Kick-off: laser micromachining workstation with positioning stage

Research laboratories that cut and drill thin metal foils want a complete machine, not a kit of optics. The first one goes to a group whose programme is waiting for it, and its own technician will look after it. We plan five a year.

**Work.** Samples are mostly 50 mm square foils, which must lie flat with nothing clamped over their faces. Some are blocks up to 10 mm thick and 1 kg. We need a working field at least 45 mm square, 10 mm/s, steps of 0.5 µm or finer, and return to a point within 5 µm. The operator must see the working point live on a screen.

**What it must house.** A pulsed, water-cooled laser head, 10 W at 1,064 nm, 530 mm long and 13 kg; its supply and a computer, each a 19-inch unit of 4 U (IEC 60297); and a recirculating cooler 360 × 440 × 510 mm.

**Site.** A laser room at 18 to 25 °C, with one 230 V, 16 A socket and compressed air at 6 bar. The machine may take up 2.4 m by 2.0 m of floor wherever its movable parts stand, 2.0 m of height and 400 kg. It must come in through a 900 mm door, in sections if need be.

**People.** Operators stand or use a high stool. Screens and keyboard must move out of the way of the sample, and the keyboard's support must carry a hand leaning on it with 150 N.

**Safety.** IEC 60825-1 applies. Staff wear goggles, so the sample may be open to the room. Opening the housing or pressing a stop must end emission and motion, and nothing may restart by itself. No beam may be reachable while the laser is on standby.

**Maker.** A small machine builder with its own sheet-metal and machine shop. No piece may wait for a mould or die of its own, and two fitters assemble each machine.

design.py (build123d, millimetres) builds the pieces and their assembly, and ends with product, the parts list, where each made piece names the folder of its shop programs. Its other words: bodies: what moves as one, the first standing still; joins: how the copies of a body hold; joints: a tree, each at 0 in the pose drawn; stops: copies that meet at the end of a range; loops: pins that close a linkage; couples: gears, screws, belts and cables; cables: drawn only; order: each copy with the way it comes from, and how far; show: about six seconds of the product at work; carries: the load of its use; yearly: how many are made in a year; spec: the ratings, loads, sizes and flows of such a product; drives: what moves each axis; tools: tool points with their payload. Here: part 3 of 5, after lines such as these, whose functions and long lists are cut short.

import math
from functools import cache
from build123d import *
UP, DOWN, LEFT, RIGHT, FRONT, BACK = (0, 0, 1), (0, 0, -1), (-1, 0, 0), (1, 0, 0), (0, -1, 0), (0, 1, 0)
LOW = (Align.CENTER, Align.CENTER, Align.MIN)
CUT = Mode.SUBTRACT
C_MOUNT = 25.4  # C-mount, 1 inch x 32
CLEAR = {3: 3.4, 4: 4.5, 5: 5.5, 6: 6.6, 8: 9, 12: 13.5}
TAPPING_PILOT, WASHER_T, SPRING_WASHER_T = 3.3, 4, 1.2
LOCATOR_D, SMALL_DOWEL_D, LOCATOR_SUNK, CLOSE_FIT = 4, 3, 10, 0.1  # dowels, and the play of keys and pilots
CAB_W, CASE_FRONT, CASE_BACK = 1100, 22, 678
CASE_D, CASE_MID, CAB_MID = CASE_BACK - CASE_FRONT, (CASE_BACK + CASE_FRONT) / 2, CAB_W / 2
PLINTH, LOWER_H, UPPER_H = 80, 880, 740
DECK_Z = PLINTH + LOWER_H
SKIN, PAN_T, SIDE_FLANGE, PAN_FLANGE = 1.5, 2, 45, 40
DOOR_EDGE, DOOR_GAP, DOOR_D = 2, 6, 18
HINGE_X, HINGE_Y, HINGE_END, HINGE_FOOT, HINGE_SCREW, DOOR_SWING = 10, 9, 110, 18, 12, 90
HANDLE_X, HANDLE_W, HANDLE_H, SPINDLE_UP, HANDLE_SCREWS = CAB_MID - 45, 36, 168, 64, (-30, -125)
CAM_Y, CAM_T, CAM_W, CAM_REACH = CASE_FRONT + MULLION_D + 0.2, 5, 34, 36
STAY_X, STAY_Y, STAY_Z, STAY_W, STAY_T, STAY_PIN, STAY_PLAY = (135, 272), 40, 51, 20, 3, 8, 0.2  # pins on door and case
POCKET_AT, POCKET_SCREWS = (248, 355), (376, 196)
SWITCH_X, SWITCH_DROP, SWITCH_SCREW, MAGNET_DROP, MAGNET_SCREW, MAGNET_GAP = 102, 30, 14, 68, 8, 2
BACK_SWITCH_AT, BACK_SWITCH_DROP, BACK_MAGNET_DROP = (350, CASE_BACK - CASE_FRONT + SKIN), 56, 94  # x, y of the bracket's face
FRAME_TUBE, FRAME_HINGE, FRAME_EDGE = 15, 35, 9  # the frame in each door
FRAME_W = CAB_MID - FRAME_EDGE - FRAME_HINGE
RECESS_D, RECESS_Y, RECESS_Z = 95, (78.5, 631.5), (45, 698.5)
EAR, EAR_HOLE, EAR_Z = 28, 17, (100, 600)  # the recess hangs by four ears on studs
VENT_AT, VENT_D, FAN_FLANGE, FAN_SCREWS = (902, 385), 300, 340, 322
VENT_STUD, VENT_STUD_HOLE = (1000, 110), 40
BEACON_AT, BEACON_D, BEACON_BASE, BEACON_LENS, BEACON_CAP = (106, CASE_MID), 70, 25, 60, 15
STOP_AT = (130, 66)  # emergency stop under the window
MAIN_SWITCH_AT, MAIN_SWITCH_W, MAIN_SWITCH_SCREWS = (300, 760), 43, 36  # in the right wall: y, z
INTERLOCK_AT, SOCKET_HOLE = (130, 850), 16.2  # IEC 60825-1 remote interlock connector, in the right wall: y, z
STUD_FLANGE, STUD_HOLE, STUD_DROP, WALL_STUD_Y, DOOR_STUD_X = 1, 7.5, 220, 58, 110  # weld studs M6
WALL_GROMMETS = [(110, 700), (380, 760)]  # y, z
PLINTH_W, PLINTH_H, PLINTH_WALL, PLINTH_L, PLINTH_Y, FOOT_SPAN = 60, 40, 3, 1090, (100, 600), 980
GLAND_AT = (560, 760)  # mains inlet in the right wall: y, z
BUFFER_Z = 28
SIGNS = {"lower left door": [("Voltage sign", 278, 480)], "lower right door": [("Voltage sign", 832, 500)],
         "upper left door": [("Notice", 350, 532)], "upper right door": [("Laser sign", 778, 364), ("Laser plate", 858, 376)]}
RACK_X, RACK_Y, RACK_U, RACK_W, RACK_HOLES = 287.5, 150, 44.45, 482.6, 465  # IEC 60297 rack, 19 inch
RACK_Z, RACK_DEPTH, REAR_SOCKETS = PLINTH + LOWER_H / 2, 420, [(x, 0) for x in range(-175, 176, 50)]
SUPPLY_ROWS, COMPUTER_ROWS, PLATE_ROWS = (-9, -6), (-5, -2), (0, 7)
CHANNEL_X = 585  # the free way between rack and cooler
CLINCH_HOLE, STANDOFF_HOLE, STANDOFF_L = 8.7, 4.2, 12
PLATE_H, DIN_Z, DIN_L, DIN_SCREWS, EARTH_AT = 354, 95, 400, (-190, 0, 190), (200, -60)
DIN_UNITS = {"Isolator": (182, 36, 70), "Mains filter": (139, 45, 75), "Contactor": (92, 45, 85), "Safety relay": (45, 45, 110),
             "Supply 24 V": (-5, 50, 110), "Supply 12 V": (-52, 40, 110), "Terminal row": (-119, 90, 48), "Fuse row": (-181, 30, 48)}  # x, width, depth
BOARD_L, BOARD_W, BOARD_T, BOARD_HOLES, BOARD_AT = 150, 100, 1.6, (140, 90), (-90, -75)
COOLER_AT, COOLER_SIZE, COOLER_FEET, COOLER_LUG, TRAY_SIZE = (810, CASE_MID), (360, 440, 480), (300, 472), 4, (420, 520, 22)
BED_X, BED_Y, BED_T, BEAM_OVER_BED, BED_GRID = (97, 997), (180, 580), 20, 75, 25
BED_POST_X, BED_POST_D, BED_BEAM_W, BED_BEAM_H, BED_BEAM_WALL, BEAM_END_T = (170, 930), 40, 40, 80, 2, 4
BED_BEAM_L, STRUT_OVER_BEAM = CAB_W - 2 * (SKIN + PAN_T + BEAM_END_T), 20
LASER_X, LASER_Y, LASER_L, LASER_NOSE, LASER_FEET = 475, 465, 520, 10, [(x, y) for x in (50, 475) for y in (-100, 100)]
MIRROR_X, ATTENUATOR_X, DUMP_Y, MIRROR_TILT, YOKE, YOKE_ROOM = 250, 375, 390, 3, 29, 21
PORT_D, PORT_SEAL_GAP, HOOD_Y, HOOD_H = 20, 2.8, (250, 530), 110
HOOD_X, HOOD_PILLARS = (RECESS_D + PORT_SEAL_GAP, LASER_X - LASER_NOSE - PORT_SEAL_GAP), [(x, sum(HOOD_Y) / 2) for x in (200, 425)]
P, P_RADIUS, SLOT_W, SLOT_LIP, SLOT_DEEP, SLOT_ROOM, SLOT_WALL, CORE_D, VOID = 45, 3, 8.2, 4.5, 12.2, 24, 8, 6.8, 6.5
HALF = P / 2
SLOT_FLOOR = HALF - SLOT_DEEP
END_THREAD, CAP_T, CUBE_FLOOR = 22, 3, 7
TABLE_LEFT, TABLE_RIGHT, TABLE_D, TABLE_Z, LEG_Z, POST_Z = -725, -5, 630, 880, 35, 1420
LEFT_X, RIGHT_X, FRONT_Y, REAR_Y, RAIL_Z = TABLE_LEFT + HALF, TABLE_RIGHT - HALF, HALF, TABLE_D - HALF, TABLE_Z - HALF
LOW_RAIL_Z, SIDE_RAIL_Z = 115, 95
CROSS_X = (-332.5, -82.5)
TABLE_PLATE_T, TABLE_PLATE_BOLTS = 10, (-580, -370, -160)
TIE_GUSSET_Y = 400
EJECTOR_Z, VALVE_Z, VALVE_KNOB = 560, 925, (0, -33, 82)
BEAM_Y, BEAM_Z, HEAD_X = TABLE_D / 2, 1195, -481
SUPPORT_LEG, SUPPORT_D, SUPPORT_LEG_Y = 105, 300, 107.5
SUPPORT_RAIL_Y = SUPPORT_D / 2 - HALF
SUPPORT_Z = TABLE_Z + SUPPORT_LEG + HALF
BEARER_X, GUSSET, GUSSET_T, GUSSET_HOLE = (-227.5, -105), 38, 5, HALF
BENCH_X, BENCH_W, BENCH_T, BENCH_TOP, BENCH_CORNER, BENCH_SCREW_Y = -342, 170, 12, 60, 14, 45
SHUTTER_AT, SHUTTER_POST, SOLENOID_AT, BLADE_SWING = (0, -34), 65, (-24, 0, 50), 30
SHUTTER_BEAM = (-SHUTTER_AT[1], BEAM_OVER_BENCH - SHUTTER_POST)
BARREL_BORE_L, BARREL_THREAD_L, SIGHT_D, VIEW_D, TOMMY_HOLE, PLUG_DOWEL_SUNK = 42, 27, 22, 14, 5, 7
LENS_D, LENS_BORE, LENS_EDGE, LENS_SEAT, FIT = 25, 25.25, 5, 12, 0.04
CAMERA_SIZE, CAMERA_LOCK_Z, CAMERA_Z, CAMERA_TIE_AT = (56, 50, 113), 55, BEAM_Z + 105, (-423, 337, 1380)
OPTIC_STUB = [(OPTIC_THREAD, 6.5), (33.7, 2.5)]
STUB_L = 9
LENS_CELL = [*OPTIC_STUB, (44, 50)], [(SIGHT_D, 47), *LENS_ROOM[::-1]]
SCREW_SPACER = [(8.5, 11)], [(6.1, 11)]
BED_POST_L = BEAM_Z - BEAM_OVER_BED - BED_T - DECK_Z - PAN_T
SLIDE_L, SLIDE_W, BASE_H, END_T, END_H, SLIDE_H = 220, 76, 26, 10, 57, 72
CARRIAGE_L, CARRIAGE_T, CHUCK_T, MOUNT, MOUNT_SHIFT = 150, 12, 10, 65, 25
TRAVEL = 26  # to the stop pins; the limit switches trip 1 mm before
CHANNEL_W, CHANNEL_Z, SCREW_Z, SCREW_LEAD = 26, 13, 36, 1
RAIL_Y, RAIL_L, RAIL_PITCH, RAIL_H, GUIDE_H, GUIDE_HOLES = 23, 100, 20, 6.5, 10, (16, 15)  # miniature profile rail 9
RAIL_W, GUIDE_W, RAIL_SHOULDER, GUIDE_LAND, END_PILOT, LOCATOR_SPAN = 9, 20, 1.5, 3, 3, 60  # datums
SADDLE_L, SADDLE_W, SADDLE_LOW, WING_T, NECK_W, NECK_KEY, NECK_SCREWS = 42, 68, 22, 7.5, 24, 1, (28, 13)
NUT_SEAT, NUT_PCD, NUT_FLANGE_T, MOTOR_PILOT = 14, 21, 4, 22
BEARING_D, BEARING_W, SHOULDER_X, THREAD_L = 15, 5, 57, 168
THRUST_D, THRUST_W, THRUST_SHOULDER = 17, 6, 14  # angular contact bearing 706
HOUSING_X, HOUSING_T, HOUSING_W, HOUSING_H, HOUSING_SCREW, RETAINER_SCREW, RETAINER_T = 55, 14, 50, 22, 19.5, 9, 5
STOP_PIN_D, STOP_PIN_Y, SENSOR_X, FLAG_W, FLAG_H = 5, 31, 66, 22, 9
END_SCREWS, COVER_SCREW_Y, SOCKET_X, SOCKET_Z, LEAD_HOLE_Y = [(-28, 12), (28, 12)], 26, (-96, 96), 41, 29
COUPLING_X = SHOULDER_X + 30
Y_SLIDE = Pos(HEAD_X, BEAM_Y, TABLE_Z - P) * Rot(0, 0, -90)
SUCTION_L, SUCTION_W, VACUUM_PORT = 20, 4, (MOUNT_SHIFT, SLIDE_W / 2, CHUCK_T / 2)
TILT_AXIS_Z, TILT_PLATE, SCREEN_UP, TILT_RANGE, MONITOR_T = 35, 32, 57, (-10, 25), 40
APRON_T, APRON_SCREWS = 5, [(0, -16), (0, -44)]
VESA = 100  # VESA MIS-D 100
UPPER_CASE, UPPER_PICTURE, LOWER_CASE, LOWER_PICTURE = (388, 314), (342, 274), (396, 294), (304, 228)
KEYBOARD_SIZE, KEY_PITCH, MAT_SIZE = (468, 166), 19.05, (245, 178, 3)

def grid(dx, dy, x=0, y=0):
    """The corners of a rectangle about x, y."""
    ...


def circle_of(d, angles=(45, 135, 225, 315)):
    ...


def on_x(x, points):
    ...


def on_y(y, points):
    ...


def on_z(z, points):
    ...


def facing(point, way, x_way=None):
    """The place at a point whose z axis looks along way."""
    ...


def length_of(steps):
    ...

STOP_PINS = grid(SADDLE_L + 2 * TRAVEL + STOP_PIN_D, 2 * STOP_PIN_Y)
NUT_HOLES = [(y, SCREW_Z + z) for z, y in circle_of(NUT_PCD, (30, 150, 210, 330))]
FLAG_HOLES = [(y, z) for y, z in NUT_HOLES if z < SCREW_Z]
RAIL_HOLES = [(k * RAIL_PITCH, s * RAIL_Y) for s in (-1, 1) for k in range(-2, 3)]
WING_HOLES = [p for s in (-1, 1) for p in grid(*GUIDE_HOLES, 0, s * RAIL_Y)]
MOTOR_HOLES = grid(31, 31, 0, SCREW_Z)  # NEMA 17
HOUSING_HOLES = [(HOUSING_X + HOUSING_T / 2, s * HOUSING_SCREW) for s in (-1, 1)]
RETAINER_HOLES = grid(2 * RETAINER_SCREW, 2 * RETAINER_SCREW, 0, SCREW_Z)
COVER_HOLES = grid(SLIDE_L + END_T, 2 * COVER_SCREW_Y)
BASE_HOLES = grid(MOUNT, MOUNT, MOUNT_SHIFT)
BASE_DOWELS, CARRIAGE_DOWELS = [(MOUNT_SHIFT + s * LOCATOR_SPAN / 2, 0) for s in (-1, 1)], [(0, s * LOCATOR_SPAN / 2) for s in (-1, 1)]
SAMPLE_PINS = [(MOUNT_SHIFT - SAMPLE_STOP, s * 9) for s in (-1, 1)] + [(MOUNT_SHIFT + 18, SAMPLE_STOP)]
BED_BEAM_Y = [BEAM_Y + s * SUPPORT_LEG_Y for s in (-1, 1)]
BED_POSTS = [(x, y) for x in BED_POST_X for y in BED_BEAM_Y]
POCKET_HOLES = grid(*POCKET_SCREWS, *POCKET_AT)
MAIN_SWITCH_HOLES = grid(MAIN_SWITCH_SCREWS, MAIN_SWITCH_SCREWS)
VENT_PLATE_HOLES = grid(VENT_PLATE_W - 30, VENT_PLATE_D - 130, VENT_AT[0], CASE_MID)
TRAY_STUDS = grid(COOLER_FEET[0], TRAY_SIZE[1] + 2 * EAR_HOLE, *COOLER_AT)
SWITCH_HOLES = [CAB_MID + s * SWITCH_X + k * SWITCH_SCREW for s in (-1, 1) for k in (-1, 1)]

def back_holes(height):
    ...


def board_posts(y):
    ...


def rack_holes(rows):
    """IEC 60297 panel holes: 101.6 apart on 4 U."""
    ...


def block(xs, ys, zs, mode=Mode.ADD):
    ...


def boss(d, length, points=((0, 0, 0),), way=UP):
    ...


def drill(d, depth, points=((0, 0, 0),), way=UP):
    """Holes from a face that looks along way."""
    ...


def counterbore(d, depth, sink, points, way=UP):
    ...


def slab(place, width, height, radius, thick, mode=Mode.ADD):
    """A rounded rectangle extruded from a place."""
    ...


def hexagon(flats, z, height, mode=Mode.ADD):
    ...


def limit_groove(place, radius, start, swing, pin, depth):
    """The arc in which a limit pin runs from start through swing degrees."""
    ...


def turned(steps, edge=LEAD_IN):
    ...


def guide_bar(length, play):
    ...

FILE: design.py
def make_guide_rail():
    with BuildPart() as rail:
        guide_bar(RAIL_L, 0)
        counterbore(3, RAIL_H, 3.5, [(k * RAIL_PITCH, 0, RAIL_H) for k in range(-2, 3)])
    return rail.part


def make_guide_block():
    with BuildPart() as guide:
        block((-15, 15), (-GUIDE_W / 2, GUIDE_W / 2), (2, GUIDE_H))
        block((-19.95, 19.95), (-9.7, 9.7), (2.2, GUIDE_H - 0.4))
        guide_bar(50, 0.03)
        drill(3, 3, on_z(GUIDE_H, grid(*GUIDE_HOLES)))
    return guide.part


def make_ball_screw():
    with BuildPart() as screw:
        turned(([(6, 6), (8, THREAD_L), (6, 21), (5, 1), (6, 8), (4, 8)], []), 0.3)
    return screw.part


def make_ball_nut():
    with BuildPart() as nut:
        boss(27, NUT_FLANGE_T)
        Box(18, 27, NUT_FLANGE_T, align=LOW, mode=Mode.INTERSECT)
        boss(NUT_SEAT - 0.02, 12, way=DOWN)
        drill(CLEAR[3], NUT_FLANGE_T, [(y, z - SCREW_Z, NUT_FLANGE_T) for y, z in NUT_HOLES])
        drill(8.4, 16, [(0, 0, NUT_FLANGE_T)])
    return nut.part


def make_coupling():
    with BuildPart() as coupling:
        turned(([(16, 6.5), *[(11, 1), (15, 1)] * 3, (11, 1), (16, 6.5)], [(4, 6.5), (9, 7), (5, 6.5)]), 0.3)
        drill(3, 8, [(0, 8, 3.2), (0, 8, 16.8)], BACK)
    return coupling.part


def make_motor():  # NEMA 17
    with BuildPart() as motor:
        for z, length, corner in ((0, 8, 4), (-8, 17, 6), (-25, 9, 4)):
            with BuildSketch(Plane.XY.offset(z)) as outline:
                Rectangle(42.3, 42.3)
                chamfer(outline.vertices(), corner)
            extrude(amount=-length)
        boss(MOTOR_PILOT - FIT, 2)
        drill(5.1, 30, [(0, 0, 2)])
        drill(22.4, 17, [(0, 0, -8)])
        drill(3, 4.5, [(y, z - SCREW_Z, 0) for y, z in MOTOR_HOLES])
    return motor.part


def make_motor_rotor():
    with BuildPart() as rotor:
        boss(5, 52, [(0, 0, -28)])
        boss(22, 16, [(0, 0, -24.5)])
        block((-3, 3), (2, 3), (9, 24), CUT)
    return rotor.part


def make_motor_outlet():
    with BuildPart() as outlet:
        slab(facing((-10, -21.15, -29.5), FRONT), 12, 9, 2, 12)
    return outlet.part


def make_limit_switch():  # it senses upward, 4 from its tip
    with BuildPart() as switch:
        slab(Pos(-7, 0), 26, 10, 1, 8)
        counterbore(3, 8, 4, [(0, 0, 8)])
    return switch.part


def make_slide_socket():
    with BuildPart() as socket:
        boss(24, 2)
        boss(16, 16, [(0, 0, -7)])
        drill(12, 7, [(0, 0, 9)])
        block((-1, 1), (5, 6.5), (2, 9))  # key
    return socket.part


def make_slide_plug():
    with BuildPart() as plug:
        boss(20, 24, [(0, 0, 3)])
        fillet(plug.edges().sort_by(Axis.Z)[-1], 4)
        boss(27, 9, [(0, 0, 3)])
        drill(2, 9, on_z(12, circle_of(27, range(15, 360, 30))))
        drill(16, 6, [(0, 0, 3)], DOWN)
        boss(9, 18, [(0, 0, 18)], FRONT)
    return plug.part


def make_hose_fitting():
    with BuildPart() as fitting:
        hexagon(8, 0, 4)
        boss(9, 14, [(0, 0, 4)])
        boss(5, 4, way=DOWN)
        drill(2.5, 22, [(0, 0, 18)])
        drill(4.2, 12, [(0, 0, 18)])
    return fitting.part


def make_vacuum_valve():
    with BuildPart() as valve:
        slab(facing((0, 0, 22), FRONT), 28, 66, 3, 5)
        slab(facing((0, 0, 34), FRONT), 28, 42, 3, 44)
        boss(18, 4, [(0, -44, 34)], FRONT)
        boss(16, VALVE_KNOB[2] - 55, [VALVE_KNOB], DOWN)
        boss(9, 12, [(14, -14, 34)], RIGHT)
        boss(9, 12, [(-14, -14, 34)], LEFT)
        drill(CLEAR[6], 5, way=BACK)
    return valve.part


def make_ejector():
    with BuildPart() as unit:
        slab(facing((0, 0, 35), FRONT), 40, 92, 3, 5)
        slab(facing((0, 0, 50), FRONT), 50, 56, 5, 50)
        boss(34, 30, [(0, -28, 78)])  # regulator knob
        boss(40, 14, [(0, -50, 50)], FRONT)  # gauge
        boss(12, 14, [(-25, -25, 50)], LEFT)  # vacuum port
        boss(14, 14, [(-16, -30, 22)], DOWN)  # air inlet
        drill(CLEAR[6], 5, way=BACK)
    return unit.part


# Bought optics


def make_lens(sag):
    with BuildPart() as lens:
        with BuildSketch(Plane.XZ):
            with BuildLine():
                Polyline((0, LENS_EDGE + sag), (0, 0), (LENS_D / 2, 0), (LENS_D / 2, LENS_EDGE), (SIGHT_D / 2 - 0.3, LENS_EDGE))
                TangentArc((0, LENS_EDGE + sag), (SIGHT_D / 2 - 0.3, LENS_EDGE), tangent=(1, 0))
            make_face()
        revolve(axis=Axis.Z)
    return lens.part


def make_iris_body():
    with BuildPart() as iris:
        turned(([*OPTIC_STUB, (48, 8), (42, 12), (48, 8)], [(12, STUB_L + 28)]))
    return iris.part


def make_shutter_body():
    """It stands on its post; the beam passes the plate behind the solenoid."""
    with BuildPart() as shutter:
        block((-24, 25), (-19, 19), (0, 30))
        slab(facing((-24, 21, 38), LEFT), 80, 76, 6, 8)
        drill(12, 8, on_x(-24, [SHUTTER_BEAM]), RIGHT)
        drill(4.1, 8, [SOLENOID_AT], RIGHT)
        drill(6, 10, way=DOWN)
    return shutter.part


def make_shutter_solenoid():
    with BuildPart() as solenoid:
        slab(facing(SOLENOID_AT, RIGHT), 38, 40, 8, 49)
        drill(4.1, 20, [SOLENOID_AT], LEFT)
    return solenoid.part


def make_shutter_blade():
    x, y, z = SOLENOID_AT
    with BuildPart() as blade:
        with BuildSketch(Plane.YZ.offset(x - 9.5)):
            SlotCenterPoint(((y + SHUTTER_BEAM[0]) / 2, (z + SHUTTER_BEAM[1]) / 2), SHUTTER_BEAM, 16)
        extrude(amount=1)
        boss(4, 29, [(x - 9.5, y, z)], RIGHT)
    return blade.part


def make_optical_post():
    with BuildPart() as post:
        turned(([(32, 5), (25, SHUTTER_POST - 5), (6, 8)], []))
        drill(6, 14, way=DOWN)
    return post.part


def make_camera():
    width, depth, height = CAMERA_SIZE
    with BuildPart() as camera:
        slab(Pos(), width, depth, 6, height)
        chamfer(camera.edges().group_by(Axis.Z)[-1] + camera.edges().group_by(Axis.Z)[0], 1.5)
        drill(C_MOUNT, 5, way=DOWN)
        drill(20, 17.5, way=DOWN)
        boss(9.6, 16, [(-8, 0, height)])  # BNC socket
        drill(5.5, 9, [(14, 0, height)])  # 12 V socket
    return camera.part


def make_camera_foot():
    with BuildPart() as foot:
        slab(Pos(0, 36), 16, 12, 3, 5)
        slab(Pos(0, 24), 8, 26, 3, 5)
        drill(5, 4, [(0, 36, 5)])
    return foot.part


def make_video_plug():
    with BuildPart() as plug:
        turned(([(14.5, 14), (12, 14), (7, 20)], []))
        drill(9.6, 12, way=DOWN)
    return plug.part


def make_power_plug():
    with BuildPart() as plug:
        boss(9, 22)
        boss(5.5, 9, way=DOWN)
        boss(6, 22, [(0, 0, 17)], RIGHT)
    return plug.part


# Bought parts of the console


def make_tilt_fork():
    with BuildPart() as fork:
        slab(Pos(), P, P, P_RADIUS, 12)
        block((-HALF, HALF), (-16, 16), (12, TILT_AXIS_Z))
        boss(32, P, [(-HALF, 0, TILT_AXIS_Z)], RIGHT)
        block((-12.5, 12.5), (-HALF, HALF), (12, 60), CUT)
        drill(10.1, P, [(HALF, 0, TILT_AXIS_Z)], RIGHT)
        limit_groove(facing((12.5, 0, TILT_AXIS_Z), LEFT), 10.5, 90 + TILT_RANGE[0], TILT_RANGE[1] - TILT_RANGE[0], 4, 4)
        block((-HALF - APRON_T, -HALF), (-16, 16), (-54, 12))  # the apron, screwed to the side of the profile
        drill(CLEAR[6], APRON_T, on_x(-HALF, APRON_SCREWS), RIGHT)
    return fork.part


def make_tilt_plate():
    with BuildPart() as plate:
        slab(facing((0, -TILT_PLATE, SCREEN_UP - 6), BACK), VESA + 20, VESA + 32, 8, 4)
        block((-12.5, 12.5), (-TILT_PLATE, 0), (-15, 15))
        boss(30, 25, [(-12.5, 0, 0)], RIGHT)
        boss(10, P, [(-HALF, 0, 0)], RIGHT)
        for way in (LEFT, RIGHT):
            boss(18, 6, [HALF * Vector(way)], way)
        boss(4, 3, [(12.5, 0, -10.5)], RIGHT)
        drill(CLEAR[4], 4, on_y(-TILT_PLATE, grid(VESA, VESA, 0, SCREEN_UP)), FRONT)
    return plate.part


def monitor_back(case, depth):
    """A monitor lies on its back, with the middle of the VESA face at the origin."""
    sections = [Pos(0, 0, z) * RectangleRounded(case[0] - less, case[1] - less, 8) for z, less in ((0, 120), (depth, 4))]
    return Solid.make_loft([section.wire() for section in sections], ruled=True)


def make_upper_monitor():
    back = monitor_back(UPPER_CASE, 16)
    with BuildPart() as shell:
        add(back)
        slab(Pos(0, 0, 16), *UPPER_CASE, 5, MONITOR_T - 24)
        drill(4, 10, on_z(0, grid(VESA, VESA)), DOWN)
    return shell.part


def make_upper_bezel():
    with BuildPart() as bezel:
        slab(Pos(0, 0, MONITOR_T - 8), *UPPER_CASE, 5, 8)
        fillet(bezel.edges().group_by(Axis.Z)[-1], 3)
        slab(Pos(0, 0, MONITOR_T - 8), *UPPER_PICTURE, 1, 8, CUT)
    return bezel.part


def make_lower_monitor():
    right, top, low, chin = LOWER_CASE[0] / 2, LOWER_CASE[1] / 2 - 4, -LOWER_CASE[1] / 2 - 6, 13
    back = monitor_back((LOWER_CASE[0], LOWER_CASE[1] - 8), 22)
    with BuildPart() as case:
        with BuildSketch(Plane.XY.offset(22)) as front:
            with BuildLine():
                Polyline((right, low), (right, top), (-right, top), (-right, low))
                ThreePointArc((-right, low), (0, low - chin), (right, low))
            make_face()
            fillet(front.vertices(), 7)
        extrude(amount=MONITOR_T - 22)
        fillet(case.edges().group_by(Axis.Z)[-1], 4)
        add(back)
        slab(Pos(0, 0, MONITOR_T - 8), *LOWER_PICTURE, 1, 8, CUT)
        drill(4, 10, on_z(0, grid(VESA, VESA)), DOWN)
    return case.part


def make_keyboard():
    width, depth = KEYBOARD_SIZE
    rows = {5.4: [1, -1, *[1] * 4, -0.5, *[1] * 4, -0.5, *[1] * 4, -0.4, 1, 1, 1],  # key widths; a negative one is a gap
            4: [*[1] * 13, 2, -0.4, 1, 1, 1, -0.4, *[1] * 4],
            3: [1.5, *[1] * 12, 1.5, -0.4, 1, 1, 1, -0.4, *[1] * 4],
            2: [1.75, *[1] * 11, 2.25, -3.8, *[1] * 4],
            1: [2.25, *[1] * 10, 2.75, -1.4, 1, -1.4, *[1] * 4],
            0: [*[1.25] * 3, 6.25, *[1.25] * 4, -0.4, 1, 1, 1, -0.4, 2, 1, 1]}
    with BuildPart() as keyboard:
        slab(Pos(), width, depth, 8, 40)
        deck = Pos(0, 0, 19) * Rot(4, 0, 0)
        with Locations(deck):
            Box(2 * width, 2 * depth, 40, align=LOW, mode=CUT)
        fillet(keyboard.faces().sort_by(Axis.Z)[-1].edges(), 3)
        with BuildSketch(Plane(deck)):
            for row, keys in rows.items():
                x = -11.4
                for key in keys:
                    if key > 0:
                        with Locations(((x + key / 2) * KEY_PITCH, (row - 2.8) * KEY_PITCH)):
                            Rectangle(key * KEY_PITCH - 1.2, KEY_PITCH - 1.2)
                    x += abs(key)
        extrude(amount=8, taper=16)
    return keyboard.part


def make_mouse():
    layers = [(0, 0, 30, 56), (10, 0, 32, 58), (22, -4, 29, 51), (32, -10, 20, 34), (37, -14, 6, 10)]  # z, y, half width, half length
    with BuildPart() as mouse:
        for z, y, across, along in layers:
            with BuildSketch(Plane((0, y, z))):
                Ellipse(across, along)
        loft()
        block((-0.4, 0.4), (14, 60), (17, 40), CUT)
        boss(18, 6, [(-3, 28, 23)], RIGHT)
    return mouse.part


# Layout: where each copy stands, what it moves with, and when it goes in

places, bodies, joins, joints, stops, loops, couples, drives, lugs = {}, {"frame": []}, [], [], [], [], [], [], {}


def numbers(vector):
    return [round(v, 4) for v in vector]


class Build:
    """A run of assembly steps, given in the coordinates of one place."""

    def __init__(self, place=Pos(), body="frame", steps=None):
        self.place, self.body, self.steps = place, body, [] if steps is None else steps

    def at(self, place=Pos(), body=None):
        """The same run, seen from another place."""
        return Build(self.place * place, body or self.body, self.steps)

    def aside(self, place=Pos(), body=None):
        """A group that is built on the bench."""
        return Build(self.place * place, body or self.body)

    def point(self, point):
        return numbers((self.place * Pos(*point)).position)

    def way(self, way):
        return numbers((self.place * Pos(*way)).position - self.place.position)

    def add(self, piece, spot=Pos(), body=None):
        places.setdefault(piece, []).append(self.place * spot)
        name = f"{piece}-{len(places[piece])}"
        bodies.setdefault(body or self.body, []).append(name)
        return name

    def step(self, names, way=UP, travel=60, **more):
        moves = {"path": [self.way(move) for move in way]} if isinstance(way, list) else {"from": self.way(way), "travel": travel}
        self.steps.append({"put": list(names), **(moves if self.steps else {}), **more})
        return names

    def put(self, piece, spot=Pos(), way=UP, travel=60, body=None):
        return self.step([self.add(piece, spot, body)], way, travel)[0]

    def put_all(self, piece, spots, way=UP, travel=60):
        return self.step([self.add(piece, spot) for spot in spots], way, travel)

    def fit(self, piece, points, way=UP, travel=35, path=None, **more):
        """Screws, nuts and caps, which come along their own axis."""
        return self.step([self.add(piece, facing(p, way)) for p in points], path or way, travel, **more)

    def take(self, name, group, way=UP, travel=100):
        self.step(["@" + name], way, travel)
        self.steps.insert(-1, {"group": name, "steps": group.steps})

    def joint(self, name, kind, on, point, axis, span=None, ends=(), **more):
        joints.append({"name": name, "type": kind, "on": on, "moves": name, "at": self.point(point), "axis": self.way(axis), **({"range": span} if span else {}), **more})
        stops.extend({"joint": name, "at": value, "between": list(pair)} for value, pair in zip(span or (), ends) if pair)


def join(names, other, how):
    joins.extend([name, other, how] for name in ([names] if isinstance(names, str) else names))


def lying(point, way):
    """The place of a profile that starts at point and runs along way."""
    return facing(point, way, Vector(UP).cross(Vector(way)))


def cap(run, bar, point, way):
    join(run.fit("End cap", [point], way, 15), bar, "press")  # caps and cover plugs hold by moulded ribs, drawn plain


def slot_nuts(run, points, face, way, travel, piece="Slot nut M6"):
    """Nuts slid from way into the slot of the face on which the points lie."""
    for point in sorted(points, key=lambda p: Vector(p).dot(Vector(way))):
        run.put(piece, facing(Vector(point) - SLOT_LIP * Vector(face), face, way), way, travel)


def over(lift, out=700, first=()):
    """A way in from behind, over or under the rim of a case."""
    return [*first, (0, 0, lift), (0, out, 0)]


def weld_studs(run, sheet, points, way=UP, piece="Weld stud"):
    join(run.fit(piece, points, way, 15), sheet, "weld")


def stud_nuts(run, points, way, grip, onward=None):
    """Toothed washers and nuts on studs; onward is the way out of the case."""
    for piece, out in (("Toothed washer", grip), ("Nut M6", grip + 0.7)):
        run.fit(piece, [Vector(p) + out * Vector(way) for p in points], way, 15, onward and [15 * Vector(way), *onward])


def earth_point(run, name, point, way, onward=None):
    """A ring terminal on the masked flange of a stud."""
    lugs[name], = run.fit("Earth lug", [Vector(point) + STUD_FLANGE * Vector(way)], way, 15, onward and [15 * Vector(way), *onward])
    stud_nuts(run, [point], way, STUD_FLANGE + 1, onward)


def weld_case(run, name, height, floor, put_top, uprights=(), left_studs=()):
    """Spot welds at walls and splices, seams at the uprights. The case is coated before the earth lugs go on."""
    left, right = run.put(f"{name} left wall", way=LEFT), run.put(f"{name} right wall", way=RIGHT)
    studs = [(wall, (x, WALL_STUD_Y, height - STUD_DROP), way) for wall, x, way in ((left, SKIN, RIGHT), (right, CAB_W - SKIN, LEFT))]
    for wall, point, way in studs:
        weld_studs(run, wall, [point, *(left_studs if wall == left else ())], way)
    post = run.put(f"{name} mullion")
    join(run.put_all("Stay bracket", [Pos(x, CASE_FRONT + PAN_T, STAY_Z) for x in (STAY_X[1], CAB_W - STAY_X[1])]), floor, "weld")
    lid = put_top(run.at(Pos(0, 0, height)))
    join(run.put("Switch bracket", Pos(*BACK_SWITCH_AT, height - PAN_T) * Rot(0, 0, 180), DOWN), lid, "weld")
    splices = run.fit("Mullion splice", [(CAB_MID, CASE_FRONT + PAN_T, PAN_FLANGE)], BACK, path=over(60, first=[(0, 30, 0), (40, 0, 0)]))
    splices += run.fit("Mullion splice", [(CAB_MID, CASE_FRONT + PAN_T, height - PAN_FLANGE)], BACK, path=over(-90, first=[(0, 30, 0), (40, 0, 0)]))
    join(splices, post, "weld")
    for pan, splice in zip((floor, lid), splices):
        join([left, right, splice, *uprights], pan, "weld")
    for wall, point, way in studs:
        earth_point(run, wall[:-2].lower(), point, way, [45 * Vector(way), (0, -100, 0)])
    return lid


def door_switches(run, height):
    run.put_all("Door switch", [Pos(CAB_MID + s * SWITCH_X, CASE_FRONT + PAN_T, height - SWITCH_DROP) for s in (-1, 1)], over(-90))
    run.fit("Button screw M4x8", [(x, CASE_FRONT, height - SWITCH_DROP) for x in SWITCH_HOLES], FRONT)

def bed_deck(run):
    """The lower case's top, with the two beams that carry the laser's bed from wall to wall."""
    deck = run.aside()
    pan = deck.put("Deck")
    for name, y in zip(("front beam", "rear beam"), BED_BEAM_Y):
        beam = deck.aside(Pos(CAB_MID, y, -PAN_T - BED_BEAM_H / 2))
        left = beam.put("Beam end", Pos(-BED_BEAM_L / 2 - BEAM_END_T, 0))
        join(beam.fit("Weld nut M8", [(-BED_BEAM_L / 2, 0, STRUT_OVER_BEAM)], RIGHT), left, "weld")
        tube, right = beam.put("Bed beam", way=RIGHT), beam.put("Beam end", Pos(BED_BEAM_L / 2, 0), RIGHT)
        join([left, right], tube, "weld")
        join([left, right, tube], pan, "weld")
        deck.take(name, beam, DOWN)
    run.take("deck", deck)
    return pan


def lower_case(run):
    floor = run.put("Floor")
    weld_studs(run, floor, on_z(PAN_T, TRAY_STUDS))
    feet = [(CAB_MID + s * FOOT_SPAN / 2, y) for y in PLINTH_Y for s in (-1, 1)]
    for y in PLINTH_Y:
        rail = run.put("Plinth rail", Pos(CAB_MID, y, -PLINTH_H / 2), DOWN, 30)
        join([floor, *run.fit("Weld nut M12", [(*p, -PLINTH_H) for p in feet if p[1] == y], DOWN, 20)], rail, "weld")
    rack = run.at(Pos(RACK_X, RACK_Y, RACK_Z - PLINTH))
    rails = rack.put_all("Rack rail", [Rot(0, turn, 0) * Pos(-RACK_HOLES / 2, 0) for turn in (0, 180)])
    deck = weld_case(run, "Lower", LOWER_H, floor, bed_deck, rails)
    holes = [(x, sum(rows) / 2 * RACK_U + z) for rows in (SUPPLY_ROWS, COMPUTER_ROWS, PLATE_ROWS) for x, z in rack_holes(rows)]
    for rail, side in zip(rails, (-1, 1)):
        join(rack.fit("Cage nut M6", on_y(PAN_T, [p for p in holes if p[0] * side > 0]), BACK, 700), rail, "clamp")
    run.put_all("Cabinet foot", [Pos(*p, -PLINTH) for p in feet], DOWN)
    run.step([run.add("Wall grommet", facing((0, y, z - PLINTH), RIGHT)) for y, z in WALL_GROMMETS], LEFT, 20)
    run.fit("Mains gland", [(CAB_W, GLAND_AT[0], GLAND_AT[1] - PLINTH)], RIGHT)
    run.fit("Gland nut", [(CAB_W - SKIN, GLAND_AT[0], GLAND_AT[1] - PLINTH)], LEFT)
    switch = run.at(facing((CAB_W, MAIN_SWITCH_AT[0], MAIN_SWITCH_AT[1] - PLINTH), RIGHT))
    switch.fit("Main switch", [(0, 0, -SKIN)], DOWN, path=[(0, 0, -80), (700, 0, 0)])
    switch.put("Switch handle")
    switch.fit("Cap screw M4x12", on_z(5, MAIN_SWITCH_HOLES))
    remote = run.at(Pos(CAB_W, INTERLOCK_AT[0], INTERLOCK_AT[1] - PLINTH))
    remote.fit("Interlock socket", [(0, 0, 0)], RIGHT)
    remote.fit("Socket nut", [(-SKIN, 0, 0)], LEFT)
    remote.fit("Interlock plug", [(0, 0, 0)], RIGHT)
    door_switches(run, LOWER_H)
    return floor, deck


def upper_case(run):
    floor = run.put("Deck", Pos(0, 2 * CASE_MID) * Rot(180, 0, 0))
    ears = [(y, z, s) for y, s in zip(RECESS_Y, (-1, 1)) for z in EAR_Z]
    studs = [(SKIN, y + s * EAR_HOLE, z) for y, z, s in ears]
    roof = weld_case(run, "Upper", UPPER_H, floor, lambda there: there.put("Roof"), left_studs=studs)
    x, cube = SKIN + HALF + 1, RECESS_Z[1] - 2 - HALF
    panel, recess = run.aside(), run.aside()
    pan = panel.put("Recess panel")
    join(panel.put_all("Recess ear", [facing((SKIN + STUD_FLANGE, y, z), RIGHT, (0, s, 0)) for y, z, s in ears], LEFT), pan, "weld")
    recess.put("Window upright", Pos(x, REAR_Y, RECESS_Z[0] + SKIN))
    recess.put("Frame cube", Pos(x, REAR_Y, cube))
    recess.fit("Button screw M8x20", [(x, REAR_Y, cube - HALF + CUBE_FLOOR)], UP, 65)
    recess.take("recess panel", panel, RIGHT)
    recess.fit("Button screw M8x20", [(x, REAR_Y, RECESS_Z[0])], DOWN)
    recess.fit("Button screw M8x20", [(x, TABLE_D - CUBE_FLOOR, cube)], FRONT, 65)
    recess.fit("Nut M8", [(x, RECESS_Y[1], cube)], BACK)
    run.take("recess", recess, [(100, 0, 0), (0, 700, 0)])
    stud_nuts(run, studs, RIGHT, STUD_FLANGE + SKIN, [(100, 0, 0), (0, 700, 0)])
    run.fit("Small grommet", [(RECESS_D - SKIN, *STOP_AT)], RIGHT, path=over(20, first=[(30, 0, 0)]))
    run.fit("Stop button", [(0, *STOP_AT)], LEFT, 50)
    run.fit("Panel nut", [(SKIN, *STOP_AT)], RIGHT, 45)
    door_switches(run, UPPER_H)
    top = run.at(Pos(0, 0, UPPER_H))
    beacon = top.at(Pos(*BEACON_AT))
    beacon.step([beacon.add("Beacon base"), beacon.add("Beacon lens", Pos(0, 0, BEACON_BASE)), beacon.add("Beacon cap", Pos(0, 0, BEACON_BASE + BEACON_LENS))])
    beacon.fit("Panel nut", [(0, 0, -PAN_T)], DOWN, path=over(-60, first=[(0, 0, -15), (60, 0, 0)]))
    vent = top.aside()
    weld_studs(vent, vent.put("Vent plate"), [(*VENT_STUD, 0)], DOWN)
    earth_point(vent, "vent", (*VENT_STUD, 0), DOWN)
    fan = vent.at(Pos(*VENT_AT))
    ring, rotor = fan.step([fan.add("Fan ring"), fan.add("Fan rotor", body="fan")], DOWN)
    fan.fit("Button screw M4x8", on_z(PAN_T, circle_of(FAN_SCREWS)))
    fan.joint("fan", "hinge", "frame", (0, 0, -110), UP)
    drives.append({"joint": "fan", "by": [ring, rotor], "rated": 0.25, "peak": 0.4, "speed": 8400})
    top.take("vent", vent, UP, 150)
    top.fit("Tapping screw", on_z(PAN_T, VENT_PLATE_HOLES))
    return floor, roof


def laser_bay(run):
    top = BEAM_Z - BEAM_OVER_BED
    bed = run.aside(Pos(0, 0, top))
    bed.put("Optical bed", Pos(0, 0, -BED_T))
    bed.put_all("Bed post", [Pos(*p, -BED_T - BED_POST_L) for p in BED_POSTS], DOWN)
    bed.fit("Cap screw M8x25", on_z(-9, BED_POSTS))
    bed.put("Laser head", Pos(LASER_X, LASER_Y))
    bed.fit("Cap screw M6x25", [(LASER_X + x, LASER_Y + y, 12) for x, y in LASER_FEET])
    bed.put("Attenuator", Pos(ATTENUATOR_X, LASER_Y))
    bed.put("Beam dump", Pos(ATTENUATOR_X, DUMP_Y))
    bed.fit("Cap screw M6x20", [(ATTENUATOR_X + s * BED_GRID, y, 8) for s in (-1, 1) for y in (LASER_Y + s * BED_GRID, DUMP_Y)])
    for name, y, angle in (("first mirror", LASER_Y, -45), ("second mirror", BEAM_Y, 135)):
        mount = bed.at(Pos(MIRROR_X, y, BEAM_OVER_BED) * Rot(0, 0, angle))
        tip, tilt = f"{name} tip", f"{name} tilt"
        stand, yoke, cell = mount.step([mount.add("Mirror mount"), mount.add("Mirror yoke", body=tip), mount.add("Mirror cell", body=tilt)])
        mount.fit("Cap screw M6x20", [(BED_GRID * math.sqrt(2), 0, 8 - BEAM_OVER_BED)])
        for moves, on, axis, pair in ((tip, "frame", UP, [stand, yoke]), (tilt, tip, BACK, [yoke, cell])):
            mount.joint(moves, "hinge", on, (0, 0, 0), axis, [-MIRROR_TILT, MIRROR_TILT], [pair, pair], holds_by=pair)
    run.take("optical bed", bed, over(50))
    run.fit("Button screw M8x20", on_z(DECK_Z - PAN_T - BED_BEAM_WALL, BED_POSTS), DOWN, path=over(-115))
    on_bed = run.at(Pos(0, 0, top))
    on_bed.fit("Hood pillar", on_z(0, HOOD_PILLARS), path=over(130))
    hood = on_bed.aside()
    shell = hood.put("Optics hood")
    for x, y, way in zip(HOOD_X, (BEAM_Y, LASER_Y), (LEFT, RIGHT)):
        join(hood.fit("Port seal", [(x, y, BEAM_OVER_BED)], way), shell, "glue")
    join(hood.fit("Cover glass", [(HOOD_X[0] + SKIN, BEAM_Y, BEAM_OVER_BED)], RIGHT, path=[(20, 0, 0), (0, 0, -120)]), shell, "glue")  # shuts the beam port
    on_bed.take("hood", hood, over(15, first=[(0, 0, HOOD_H + 5), (3, 0, 0)]))
    on_bed.fit("Button screw M6x12", on_z(HOOD_H + SKIN, HOOD_PILLARS), path=over(40))


def supply_bay(run):
    cooler, from_front = run.at(Pos(*COOLER_AT, PLINTH + PAN_T)), over(30, -200, [(0, -35, 0)])
    tray, feet = cooler.aside(), on_z(SKIN, grid(*COOLER_FEET))
    pan = tray.put("Drip tray")
    join(tray.put_all("Tray end", [Rot(0, 0, turn) * Pos(TRAY_SIZE[1] / 2, 0, STUD_FLANGE) for turn in (90, 270)]), pan, "weld")
    weld_studs(tray, pan, feet, piece="Tray stud")
    cooler.take("drip tray", tray, over(30, first=[(0, 0, 15), (0, 15, 0)]))
    stud_nuts(run, on_z(PLINTH + PAN_T, TRAY_STUDS), UP, STUD_FLANGE + SKIN, over(40))
    cooler.put("Cooler", Pos(0, 0, SKIN + STUD_FLANGE), over(50))
    for s in (-1, 1):
        stud_nuts(cooler, [p for p in feet if p[1] * s > 0], UP, STUD_FLANGE + COOLER_LUG, over(40, 200 * s))
    for piece, rows in (("Laser supply", SUPPLY_ROWS), ("Computer", COMPUTER_ROWS)):
        unit = run.at(Pos(RACK_X, RACK_Y, RACK_Z + sum(rows) / 2 * RACK_U))
        unit.put(piece, way=over(45, -600))
        unit.fit("Button screw M6x12", on_y(-3, rack_holes(rows)), FRONT, path=from_front)
    unit = run.at(Pos(RACK_X, RACK_Y, RACK_Z + sum(PLATE_ROWS) / 2 * RACK_U))
    panel = unit.aside()
    plate = panel.put("Electrical plate")
    join(panel.step([panel.add("Standoff", facing(p, FRONT)) for p in board_posts(0)], BACK, 20), plate, "press")
    join(panel.fit("Clinch nut M6", on_y(0, [EARTH_AT]), BACK), plate, "press")
    lugs["plate"], = panel.fit("Earth lug", on_y(-PAN_T, [EARTH_AT]), FRONT)
    for piece, out in (("Toothed washer", 1), ("Button screw M6x12", 1.7)):
        panel.fit(piece, on_y(-PAN_T - out, [EARTH_AT]), FRONT)
    rail = panel.put("Mounting rail", Pos(0, -PAN_T, DIN_Z), FRONT)
    panel.fit("Tapping screw", [(x, -PAN_T - 1, DIN_Z) for x in DIN_SCREWS], FRONT)
    for piece, (x, _, _) in DIN_UNITS.items():
        join(panel.put(piece, Pos(x, -PAN_T, DIN_Z), LEFT, 450), rail, "clamp")  # a sprung clip that also goes on from the front
    panel.fit("Motion board", on_y(-STANDOFF_L, [BOARD_AT]), FRONT)
    panel.fit("Cap screw M3x8", board_posts(-STANDOFF_L - BOARD_T), FRONT)
    unit.take("electrical plate", panel, FRONT, 200)
    unit.fit("Button screw M6x12", on_y(-PAN_T, rack_holes(PLATE_ROWS)), FRONT, path=from_front)


def hang_doors(run, name, height, pans, clear):
    for pan, z in zip(pans, (BUFFER_Z, height - BUFFER_Z)):
        join(run.fit("Door buffer", [(CAB_MID, CASE_FRONT, z)], FRONT), pan, "glue")
    lever = f"{name.lower()} handle"
    for side, hand in ((1, "right"), (-1, "left")):
        body = f"{name.lower()} {hand} door"
        leaf = run.aside(body=body)
        pan = leaf.put(f"{name} {hand} door")
        axis = CAB_MID + side * (CAB_MID - HINGE_X)
        hinges = [Pos(axis, HINGE_Y, z) * Rot(0, 90 + 90 * side, 0) for z in (HINGE_END, height - HINGE_END)]
        for spot in hinges:
            moving, _ = leaf.step([leaf.add("Hinge leaf", spot), leaf.add("Hinge block", spot, "frame")], BACK)
            join(moving, pan, "weld")
        frame = leaf.at(Pos(CAB_MID + side * (FRAME_EDGE + FRAME_W / 2), SKIN + FRAME_TUBE / 2, height / 2))
        tubes = frame.put_all("Door rail", [Pos(0, 0, s * (height / 2 - FRAME_EDGE - FRAME_TUBE / 2)) for s in (-1, 1)], BACK)
        tubes += frame.put_all(f"{name} stile", [Pos(s * (FRAME_W - FRAME_TUBE) / 2, 0) * Rot(0, 90, 0) for s in (-1, 1)], BACK)
        lug, sill = [(CAB_MID + side * (CAB_MID - x), STAY_Y, STAY_Z) for x in STAY_X]
        bracket = leaf.put("Stay bracket", Pos(lug[0], SKIN, STAY_Z), BACK)
        join([*tubes, bracket], pan, "weld")
        join(bracket, tubes[0], "weld")
        if side > 0:
            join(leaf.fit("Door strip", [(CAB_MID, DOOR_D, height / 2)], BACK), pan, "weld")
        stud = (CAB_MID + side * (CAB_MID - DOOR_STUD_X), SKIN, height - STUD_DROP)
        weld_studs(leaf, pan, [stud], BACK)
        earth_point(leaf, body, stud, BACK)
        join(frame.fit(f"{name} gasket", [(0, FRAME_TUBE / 2, 0)], BACK), tubes[0], "glue")
        leaf.put("Door magnet", Pos(CAB_MID + side * SWITCH_X, SKIN, height - MAGNET_DROP), BACK)
        leaf.fit("Button screw M4x8", [(CAB_MID + side * SWITCH_X + k * MAGNET_SCREW, 0, height - MAGNET_DROP) for k in (-1, 1)], FRONT)
        if body == "upper left door":
            leaf.put("Document pocket", facing(*on_y(SKIN, [POCKET_AT]), BACK), BACK)
            leaf.fit("Button screw M4x8", on_y(0, POCKET_HOLES), FRONT)
        stay = leaf.put("Door stay", Pos(*lug) * Rot(0, 0, 90 + 90 * side), body=f"{body} stay")
        join(leaf.fit("Shoulder screw", [lug]), bracket, "glue")  # thread lock
        for sign, x, z in SIGNS.get(body, ()):
            join(leaf.fit(sign, [(x, 0, z)], FRONT), pan, "glue")
        after = {lever: 90, **clear, **({f"{name.lower()} left door": DOOR_SWING} if side > 0 else {})}
        if side < 0:
            handle = leaf.at(facing((HANDLE_X, 0, height / 2 + SPINDLE_UP), FRONT))
            pair = handle.step([handle.add("Handle dish"), handle.add("Handle lever", body=lever)])
            handle.fit("Cap screw M5x8", [(0, y, -SKIN) for y in HANDLE_SCREWS], DOWN)
            handle.joint(lever, "hinge", body, (0, 0, 0), DOWN, [0, 90], [pair, pair], holds_by=pair)
        run.take(body, leaf, FRONT)
        if side < 0:
            spindle = run.at(facing((HANDLE_X, CAM_Y + CAM_T, height / 2 + SPINDLE_UP), FRONT), lever)
            from_behind = [(0, 0, -20), (100, 100, 0), (0, 0, -700)]
            spindle.put("Latch cam", way=from_behind)
            spindle.fit("Button screw M6x12", [(0, 0, 0)], DOWN, path=from_behind)
        run.fit("Cap screw M5x10", [(spot * Pos(HINGE_FOOT, CASE_FRONT + SKIN - HINGE_Y, s * HINGE_SCREW)).position for spot in hinges for s in (-1, 1)], BACK, 20,
                over(-45, first=[(0, 20, 0), (-32, 0, 0)] if side > 0 else [(0, 30, 0), (CHANNEL_X - axis - HINGE_FOOT, 0, 0)]))
        pin, = run.fit("Shoulder screw", [sill], path=[(0, 0, 15), (0, 30, 0), (0, 0, 345), (CHANNEL_X - sill[0], 0, 0), (0, 700, 0)])
        run.joint(body, "hinge", "frame", (axis, HINGE_Y, height / 2), (0, 0, side), [0, DOOR_SWING], [None, (stay, pin)], after=after)
        run.joint(f"{body} stay", "hinge", body, lug, UP)
        loops.append({"between": [f"{body} stay", "frame"], "type": "slot", "at": run.point(sill), "axis": UP, "along": RIGHT})
    x, y = BACK_SWITCH_AT
    run.put("Door switch", Pos(x, y - PAN_T, height - BACK_SWITCH_DROP) * Rot(0, 0, 180), over(-30))
    run.fit("Button screw M4x8", [(x + k * SWITCH_SCREW, y, height - BACK_SWITCH_DROP) for k in (-1, 1)], BACK)
    back, stud = run.aside(), (CAB_W - DOOR_STUD_X, CASE_BACK, height - STUD_DROP)
    weld_studs(back, back.put(f"{name} back"), [stud], FRONT)
    earth_point(back, f"{name.lower()} back", stud, FRONT)
    back.put("Door magnet", Pos(x, CASE_BACK, height - BACK_MAGNET_DROP) * Rot(0, 0, 180), FRONT)
    back.fit("Button screw M4x8", [(x + k * MAGNET_SCREW, CASE_BACK + SKIN, height - BACK_MAGNET_DROP) for k in (-1, 1)], BACK)
    run.take(f"{name.lower()} back", back, BACK)
    run.fit("Tapping screw", on_y(CASE_BACK + SKIN, back_holes(height)), BACK)


def bolts(run, centres, way, piece="Cap screw M8x50", path=None):
    """Bolts through profiles, given by points on their cores."""
    return run.fit(piece, [Vector(c) + SLOT_FLOOR * Vector(way) for c in centres], way, 70, path)


def table_frame(run):
    start, across = TABLE_LEFT + P, ((FRONT_Y, FRONT), (REAR_Y, BACK))
    run.put("Front rail", lying((start, FRONT_Y, RAIL_Z), RIGHT))
    run.put_all("Cross rail", [lying((x, P, RAIL_Z), BACK) for x in CROSS_X])
    run.put("Rear rail", lying((start, REAR_Y, RAIL_Z), RIGHT))
    for y, way in across:
        bolts(run, [(x, y, RAIL_Z) for x in CROSS_X], way)
    legs = [(x, BEAM_Y + s * SUPPORT_LEG_Y) for x in CROSS_X for s in (-1, 1)]
    for piece, x in zip(("Support leg", "Braced leg"), CROSS_X):
        run.put_all(piece, [Pos(*p, TABLE_Z) for p in legs if p[0] == x])
    bolts(run, on_z(RAIL_Z, legs), DOWN)
    run.put("Table plate", Pos(0, 0, TABLE_Z - P), DOWN)
    hangers = [(x, y) for x in TABLE_PLATE_BOLTS for y, _ in across]
    bolts(run, on_z(RAIL_Z, hangers), UP, "Spring washer")
    bolts(run, on_z(RAIL_Z + SPRING_WASHER_T, hangers), UP, "Cap screw M8x45")
    run.put("Console post", Pos(RIGHT_X, FRONT_Y, LEG_Z), RIGHT)
    wall_leg = run.put("Wall leg", Pos(RIGHT_X, REAR_Y, LEG_Z), RIGHT)
    slot_nuts(run, [(RIGHT_X, TABLE_D - P, EJECTOR_Z)], FRONT, UP, 330)
    cap(run, wall_leg, (RIGHT_X, REAR_Y, TABLE_Z), UP)
    run.put_all("Low rail", [lying((start, y, LOW_RAIL_Z), RIGHT) for y, _ in across])
    bolts(run, [(RIGHT_X, y, z) for y, _ in across for z in (LOW_RAIL_Z, RAIL_Z)], RIGHT)
    run.put("Front leg", Pos(LEFT_X, FRONT_Y, LEG_Z), LEFT)
    run.put("Rear leg", Pos(LEFT_X, REAR_Y, LEG_Z), LEFT)
    bolts(run, [(LEFT_X, y, LOW_RAIL_Z) for y, _ in across], LEFT)
    run.put_all("Side rail", [lying((LEFT_X, P, z), BACK) for z in (SIDE_RAIL_Z, RAIL_Z)], LEFT)
    tie = run.aside()
    tie.put("Tie rail", lying((RIGHT_X, P, SIDE_RAIL_Z), BACK))
    gusset = tie.at(Pos(TABLE_RIGHT, TIE_GUSSET_Y, SIDE_RAIL_Z + HALF) * Rot(0, 0, 180))
    slot_nuts(gusset, [(GUSSET_HOLE, 0, 0)], UP, FRONT, 220)
    gusset.put("Gusset")
    gusset.fit("Cap screw M6x16", [(GUSSET_HOLE, 0, GUSSET_T)])
    run.take("tie rail", tie, RIGHT)
    for (y, outward), turn in zip(across, (0, -90)):
        bolts(run, [(x, y, SIDE_RAIL_Z) for x in (LEFT_X, RIGHT_X)], outward)
        corner = run.at(Pos(LEFT_X, y, RAIL_Z) * Rot(0, 0, turn))
        cube = corner.put("Corner cube")
        for way in (UP, LEFT, FRONT):
            corner.fit("Button screw M8x20", [(CUBE_FLOOR - HALF) * Vector(way)], way, 65)
        for way in (UP, LEFT, FRONT):
            join(corner.fit("Cube cover", [(HALF - 5) * Vector(way)], way, 15), cube, "press")
    feet = [(x, y) for x in (LEFT_X, RIGHT_X) for y, _ in across]
    run.fit("Nut M8", on_z(LEG_Z, feet), DOWN, 20)
    run.put_all("Table foot", [Pos(*p) for p in feet], DOWN)


def slide(run, name):
    """Builds a slide on its two dowels, and returns the run on top of its carriage."""
    turning = f"{name} screw"
    moving, rotor = run.at(body=name), run.at(body=turning)

    def along(x):
        return lying((x, 0, SCREW_Z), RIGHT)

    base = run.put("Slide base")
    run.fit("Cap screw M4x25", on_z(BASE_H - 9, BASE_HOLES))
    pins = run.fit("Stop pin", on_z(2, STOP_PINS))
    join(pins, base, "press")
    run.put_all("Limit switch", [Rot(0, 0, turn) * Pos(SENSOR_X, 0, CHANNEL_Z) for turn in (0, 180)])
    run.fit("Cap screw M3x10", [(s * SENSOR_X, 0, CHANNEL_Z + 4) for s in (-1, 1)])
    guides = [run.step([run.add("Guide rail", spot), moving.add("Guide block", spot)])[1] for spot in (Pos(0, s * RAIL_Y, BASE_H) for s in (-1, 1))]
    for s in (-1, 1):
        run.fit("Cap screw M3x8", on_z(BASE_H + RAIL_H - 3.5, [p for p in RAIL_HOLES if (p[0] > 0) == (s > 0)]), aside={guide: run.way((-25 * s, 0, 0)) for guide in guides})

    drive = run.aside()
    spin, face, tail = drive.at(body=turning), HOUSING_X + HOUSING_T, SHOULDER_X - THREAD_L
    screw, nut = drive.step([spin.add("Ball screw", along(tail - 6)), drive.add("Ball nut", along(SADDLE_L / 2), name)])
    saddle = drive.put("Saddle", way=LEFT, travel=150, body=name)
    drive.at(body=name).fit("Cap screw M3x10", on_x(SADDLE_L / 2 + NUT_FLANGE_T, NUT_HOLES), RIGHT)
    drive.put("Limit flag", way=DOWN, body=name)
    drive.at(body=name).fit("Cap screw M3x10", on_x(-SADDLE_L / 2 - NUT_FLANGE_T, FLAG_HOLES), LEFT)
    drive.put("Bearing housing", way=RIGHT)
    for x in (SHOULDER_X, SHOULDER_X + THRUST_W):  # clamped ring to ring, the matched pair is preloaded
        drive.step([spin.add("Thrust inner ring", along(x)), drive.add("Thrust outer ring", along(x))], RIGHT)
    inner, _ = drive.step([spin.add("Bearing inner ring", along(tail - BEARING_W)), drive.add("Bearing outer ring", along(tail - BEARING_W))], LEFT)
    join(inner, screw, "press")  # the journal is ground k5, and drawn at its nominal size
    drive.put("Bearing retainer", way=RIGHT)
    drive.fit("Cap screw M3x16", on_x(face + RETAINER_T, RETAINER_HOLES), RIGHT)
    spin.put("Screw spacer", along(face), RIGHT)
    join(spin.put("Lock nut", along(face + length_of(SCREW_SPACER)), RIGHT), screw, "glue")  # thread lock
    spin.put("Coupling", along(COUPLING_X), RIGHT)
    spin.fit("Set screw M3x6", [(COUPLING_X + 3.2, 0, SCREW_Z + 8)])
    run.take(f"{name} drive", drive)
    moving.fit("Cap screw M3x10", on_z(BASE_H + GUIDE_H + WING_T, WING_HOLES))
    run.fit("Cap screw M4x30", on_z(BASE_H + HOUSING_H, HOUSING_HOLES))  # housing and end plates are tightened with the nut run up to them
    run.put("Idler plate", way=LEFT, travel=20)

    end = run.aside()
    end.put("Motor plate")
    flange = lying((SLIDE_L / 2 + END_T, 0, SCREW_Z), LEFT)
    *motor, _ = end.step([end.add("Motor", flange), end.add("Motor rotor", flange, turning), end.add("Motor outlet", flange)], RIGHT)
    end.fit("Cap screw M3x10", on_x(SLIDE_L / 2 + 3.5, MOTOR_HOLES), LEFT)
    run.take(f"{name} motor", end, [(20, 0, 0), (0, 0, 100)])
    for s in (-1, 1):
        run.fit("Cap screw M4x16", on_x(s * (SLIDE_L / 2 + END_T - 4.2), END_SCREWS), (s, 0, 0), 25)
    rotor.fit("Set screw M3x6", [(COUPLING_X + 16.8, 0, SCREW_Z + 8)])

    cover, sockets = run.aside(), [(x, SOCKET_Z) for x in SOCKET_X]
    cover.put("Slide cover")
    for piece, socket in zip(("Limit socket", "Slide socket"), sockets):
        cover.fit(piece, on_y(-SLIDE_W / 2, [socket]), FRONT)
    cover.fit("Socket nut", on_y(SKIN - SLIDE_W / 2, sockets), BACK, 15)
    run.take(f"{name} cover", cover)
    run.fit("Button screw M3x6", on_z(END_H + SKIN, COVER_HOLES))
    for piece, socket in zip(("Limit plug", "Slide plug"), sockets):
        run.fit(piece, on_y(-SLIDE_W / 2, [socket]), FRONT)
    top = moving.aside()
    carriage = top.put("Carriage")
    join(top.fit("Dowel 4x16", on_z(SLIDE_H - LOCATOR_SUNK, CARRIAGE_DOWELS)), carriage, "press")
    moving.take(f"{name} carriage", top)
    moving.fit("Cap screw M4x12", on_z(SLIDE_H - 5.5, grid(*NECK_SCREWS)))  # with the keyway pushed against one flank of the saddle

    run.joint(name, "slide", run.body, (0, 0, BASE_H + GUIDE_H), RIGHT, [-TRAVEL, TRAVEL], [(saddle, pin) for pin in pins[::2]])
    run.joint(turning, "hinge", run.body, (SHOULDER_X, 0, SCREW_Z), RIGHT)
    couples.append({"follows": turning, "drive": name, "ratio": -360 / SCREW_LEAD, "between": [screw, nut], "unit": True})
    # At 0.4 A the motor gives 0.06 N m at 600 rpm, 330 N at the nut; it stalls at 590 N, within the nut's 800 N and the thrust bearing's 2 kN.
    drives.append({"joint": name, "by": motor, "rated": 100, "peak": 300, "speed": 10})
    return moving.at(Pos(0, 0, SLIDE_H))


def stage(run):
    join(run.at(Y_SLIDE).fit("Dowel 4x16", on_z(-LOCATOR_SUNK, BASE_DOWELS)), "Table plate-1", "press")
    on_y_slide = slide(run.at(Y_SLIDE), "y")
    on_x_slide = slide(on_y_slide.at(Rot(0, 0, 90) * Pos(-MOUNT_SHIFT, 0)), "x")
    top = on_x_slide.aside()
    chuck = top.put("Vacuum chuck")
    join(top.fit("Dowel 3x12", on_z(0, SAMPLE_PINS)), chuck, "press")
    on_x_slide.take("chuck", top)
    on_x_slide.fit("Cap screw M4x12", on_z(CHUCK_T - 4.5, grid(MOUNT, MOUNT)))
    on_x_slide.fit("Hose fitting", [VACUUM_PORT], BACK)
    join(on_x_slide.put("Sample", Pos(MOUNT_SHIFT, 0, CHUCK_T), UP, 20), chuck, "rests")  # the vacuum adds 11 N


def optics_support(run):
    valve = (CROSS_X[0], BEAM_Y - SUPPORT_LEG_Y - HALF, VALVE_Z)
    slot_nuts(run, [valve], FRONT, UP, 100)
    run.step([run.add("Vacuum valve", Pos(*valve)), run.add("Valve knob", Pos(*valve) * Pos(*VALVE_KNOB))], FRONT)
    run.fit("Cap screw M6x16", [Vector(valve) + 5 * Vector(FRONT)], FRONT)
    frame = run.aside(Pos(0, BEAM_Y, SUPPORT_Z))
    gussets = [x + s * (HALF + GUSSET_HOLE) for x, s in zip(BEARER_X, (1, -1))]
    for x, s in zip(CROSS_X, (1, -1)):
        bar = frame.put("Support head", lying((x, -s * SUPPORT_D / 2, 0), (0, s, 0)), RIGHT)
        if s > 0:
            frame.put_all("Support rail", [lying((x + HALF, k * SUPPORT_RAIL_Y, 0), RIGHT) for k in (-1, 1)])
            slot_nuts(frame, [(g, k * SUPPORT_RAIL_Y, HALF) for g in gussets for k in (-1, 1)], UP, RIGHT, 120)
        bolts(frame, [(x, k * SUPPORT_RAIL_Y, 0) for k in (-1, 1)], (-s, 0, 0))
        for k in (-1, 1):
            cap(frame, bar, (x, k * SUPPORT_D / 2, 0), (0, k, 0))
    run.take("support frame", frame)
    bolts(run, [(x, BEAM_Y + k * SUPPORT_LEG_Y, SUPPORT_Z) for x in CROSS_X for k in (-1, 1)], UP)
    for name, x, turn in zip(("left bearer", "right bearer"), BEARER_X, (0, 180)):
        there = run.at(Pos(x, BEAM_Y, SUPPORT_Z + HALF) * Rot(0, 0, turn))
        bearer, ys = there.aside(), (-SUPPORT_RAIL_Y, SUPPORT_RAIL_Y)
        bar = bearer.put("Bench bearer", lying((0, -SUPPORT_D / 2, HALF), BACK))
        slot_nuts(bearer, [(HALF, y, GUSSET_HOLE) for y in ys], RIGHT, BACK, SUPPORT_D)
        slot_nuts(bearer, [(0, k * BENCH_SCREW_Y, P) for k in (-1, 1)], UP, BACK, SUPPORT_D)
        bearer.put_all("Gusset", [Pos(HALF, y) for y in ys], RIGHT)
        bearer.fit("Cap screw M6x16", [(HALF + GUSSET_T, y, GUSSET_HOLE) for y in ys], RIGHT)
        for k in (-1, 1):
            cap(bearer, bar, (0, k * SUPPORT_D / 2, HALF), (0, k, 0))
        there.take(name, bearer)
        there.fit("Cap screw M6x16", [(HALF + GUSSET_HOLE, y, GUSSET_T) for y in ys])


def lens_cell(run, lens):
    floor = length_of(LENS_CELL) - LENS_SEAT
    run.put("Lens cell")
    run.put(lens, Pos(0, 0, floor))
    run.put("Retaining ring", Pos(0, 0, floor + LENS_EDGE))
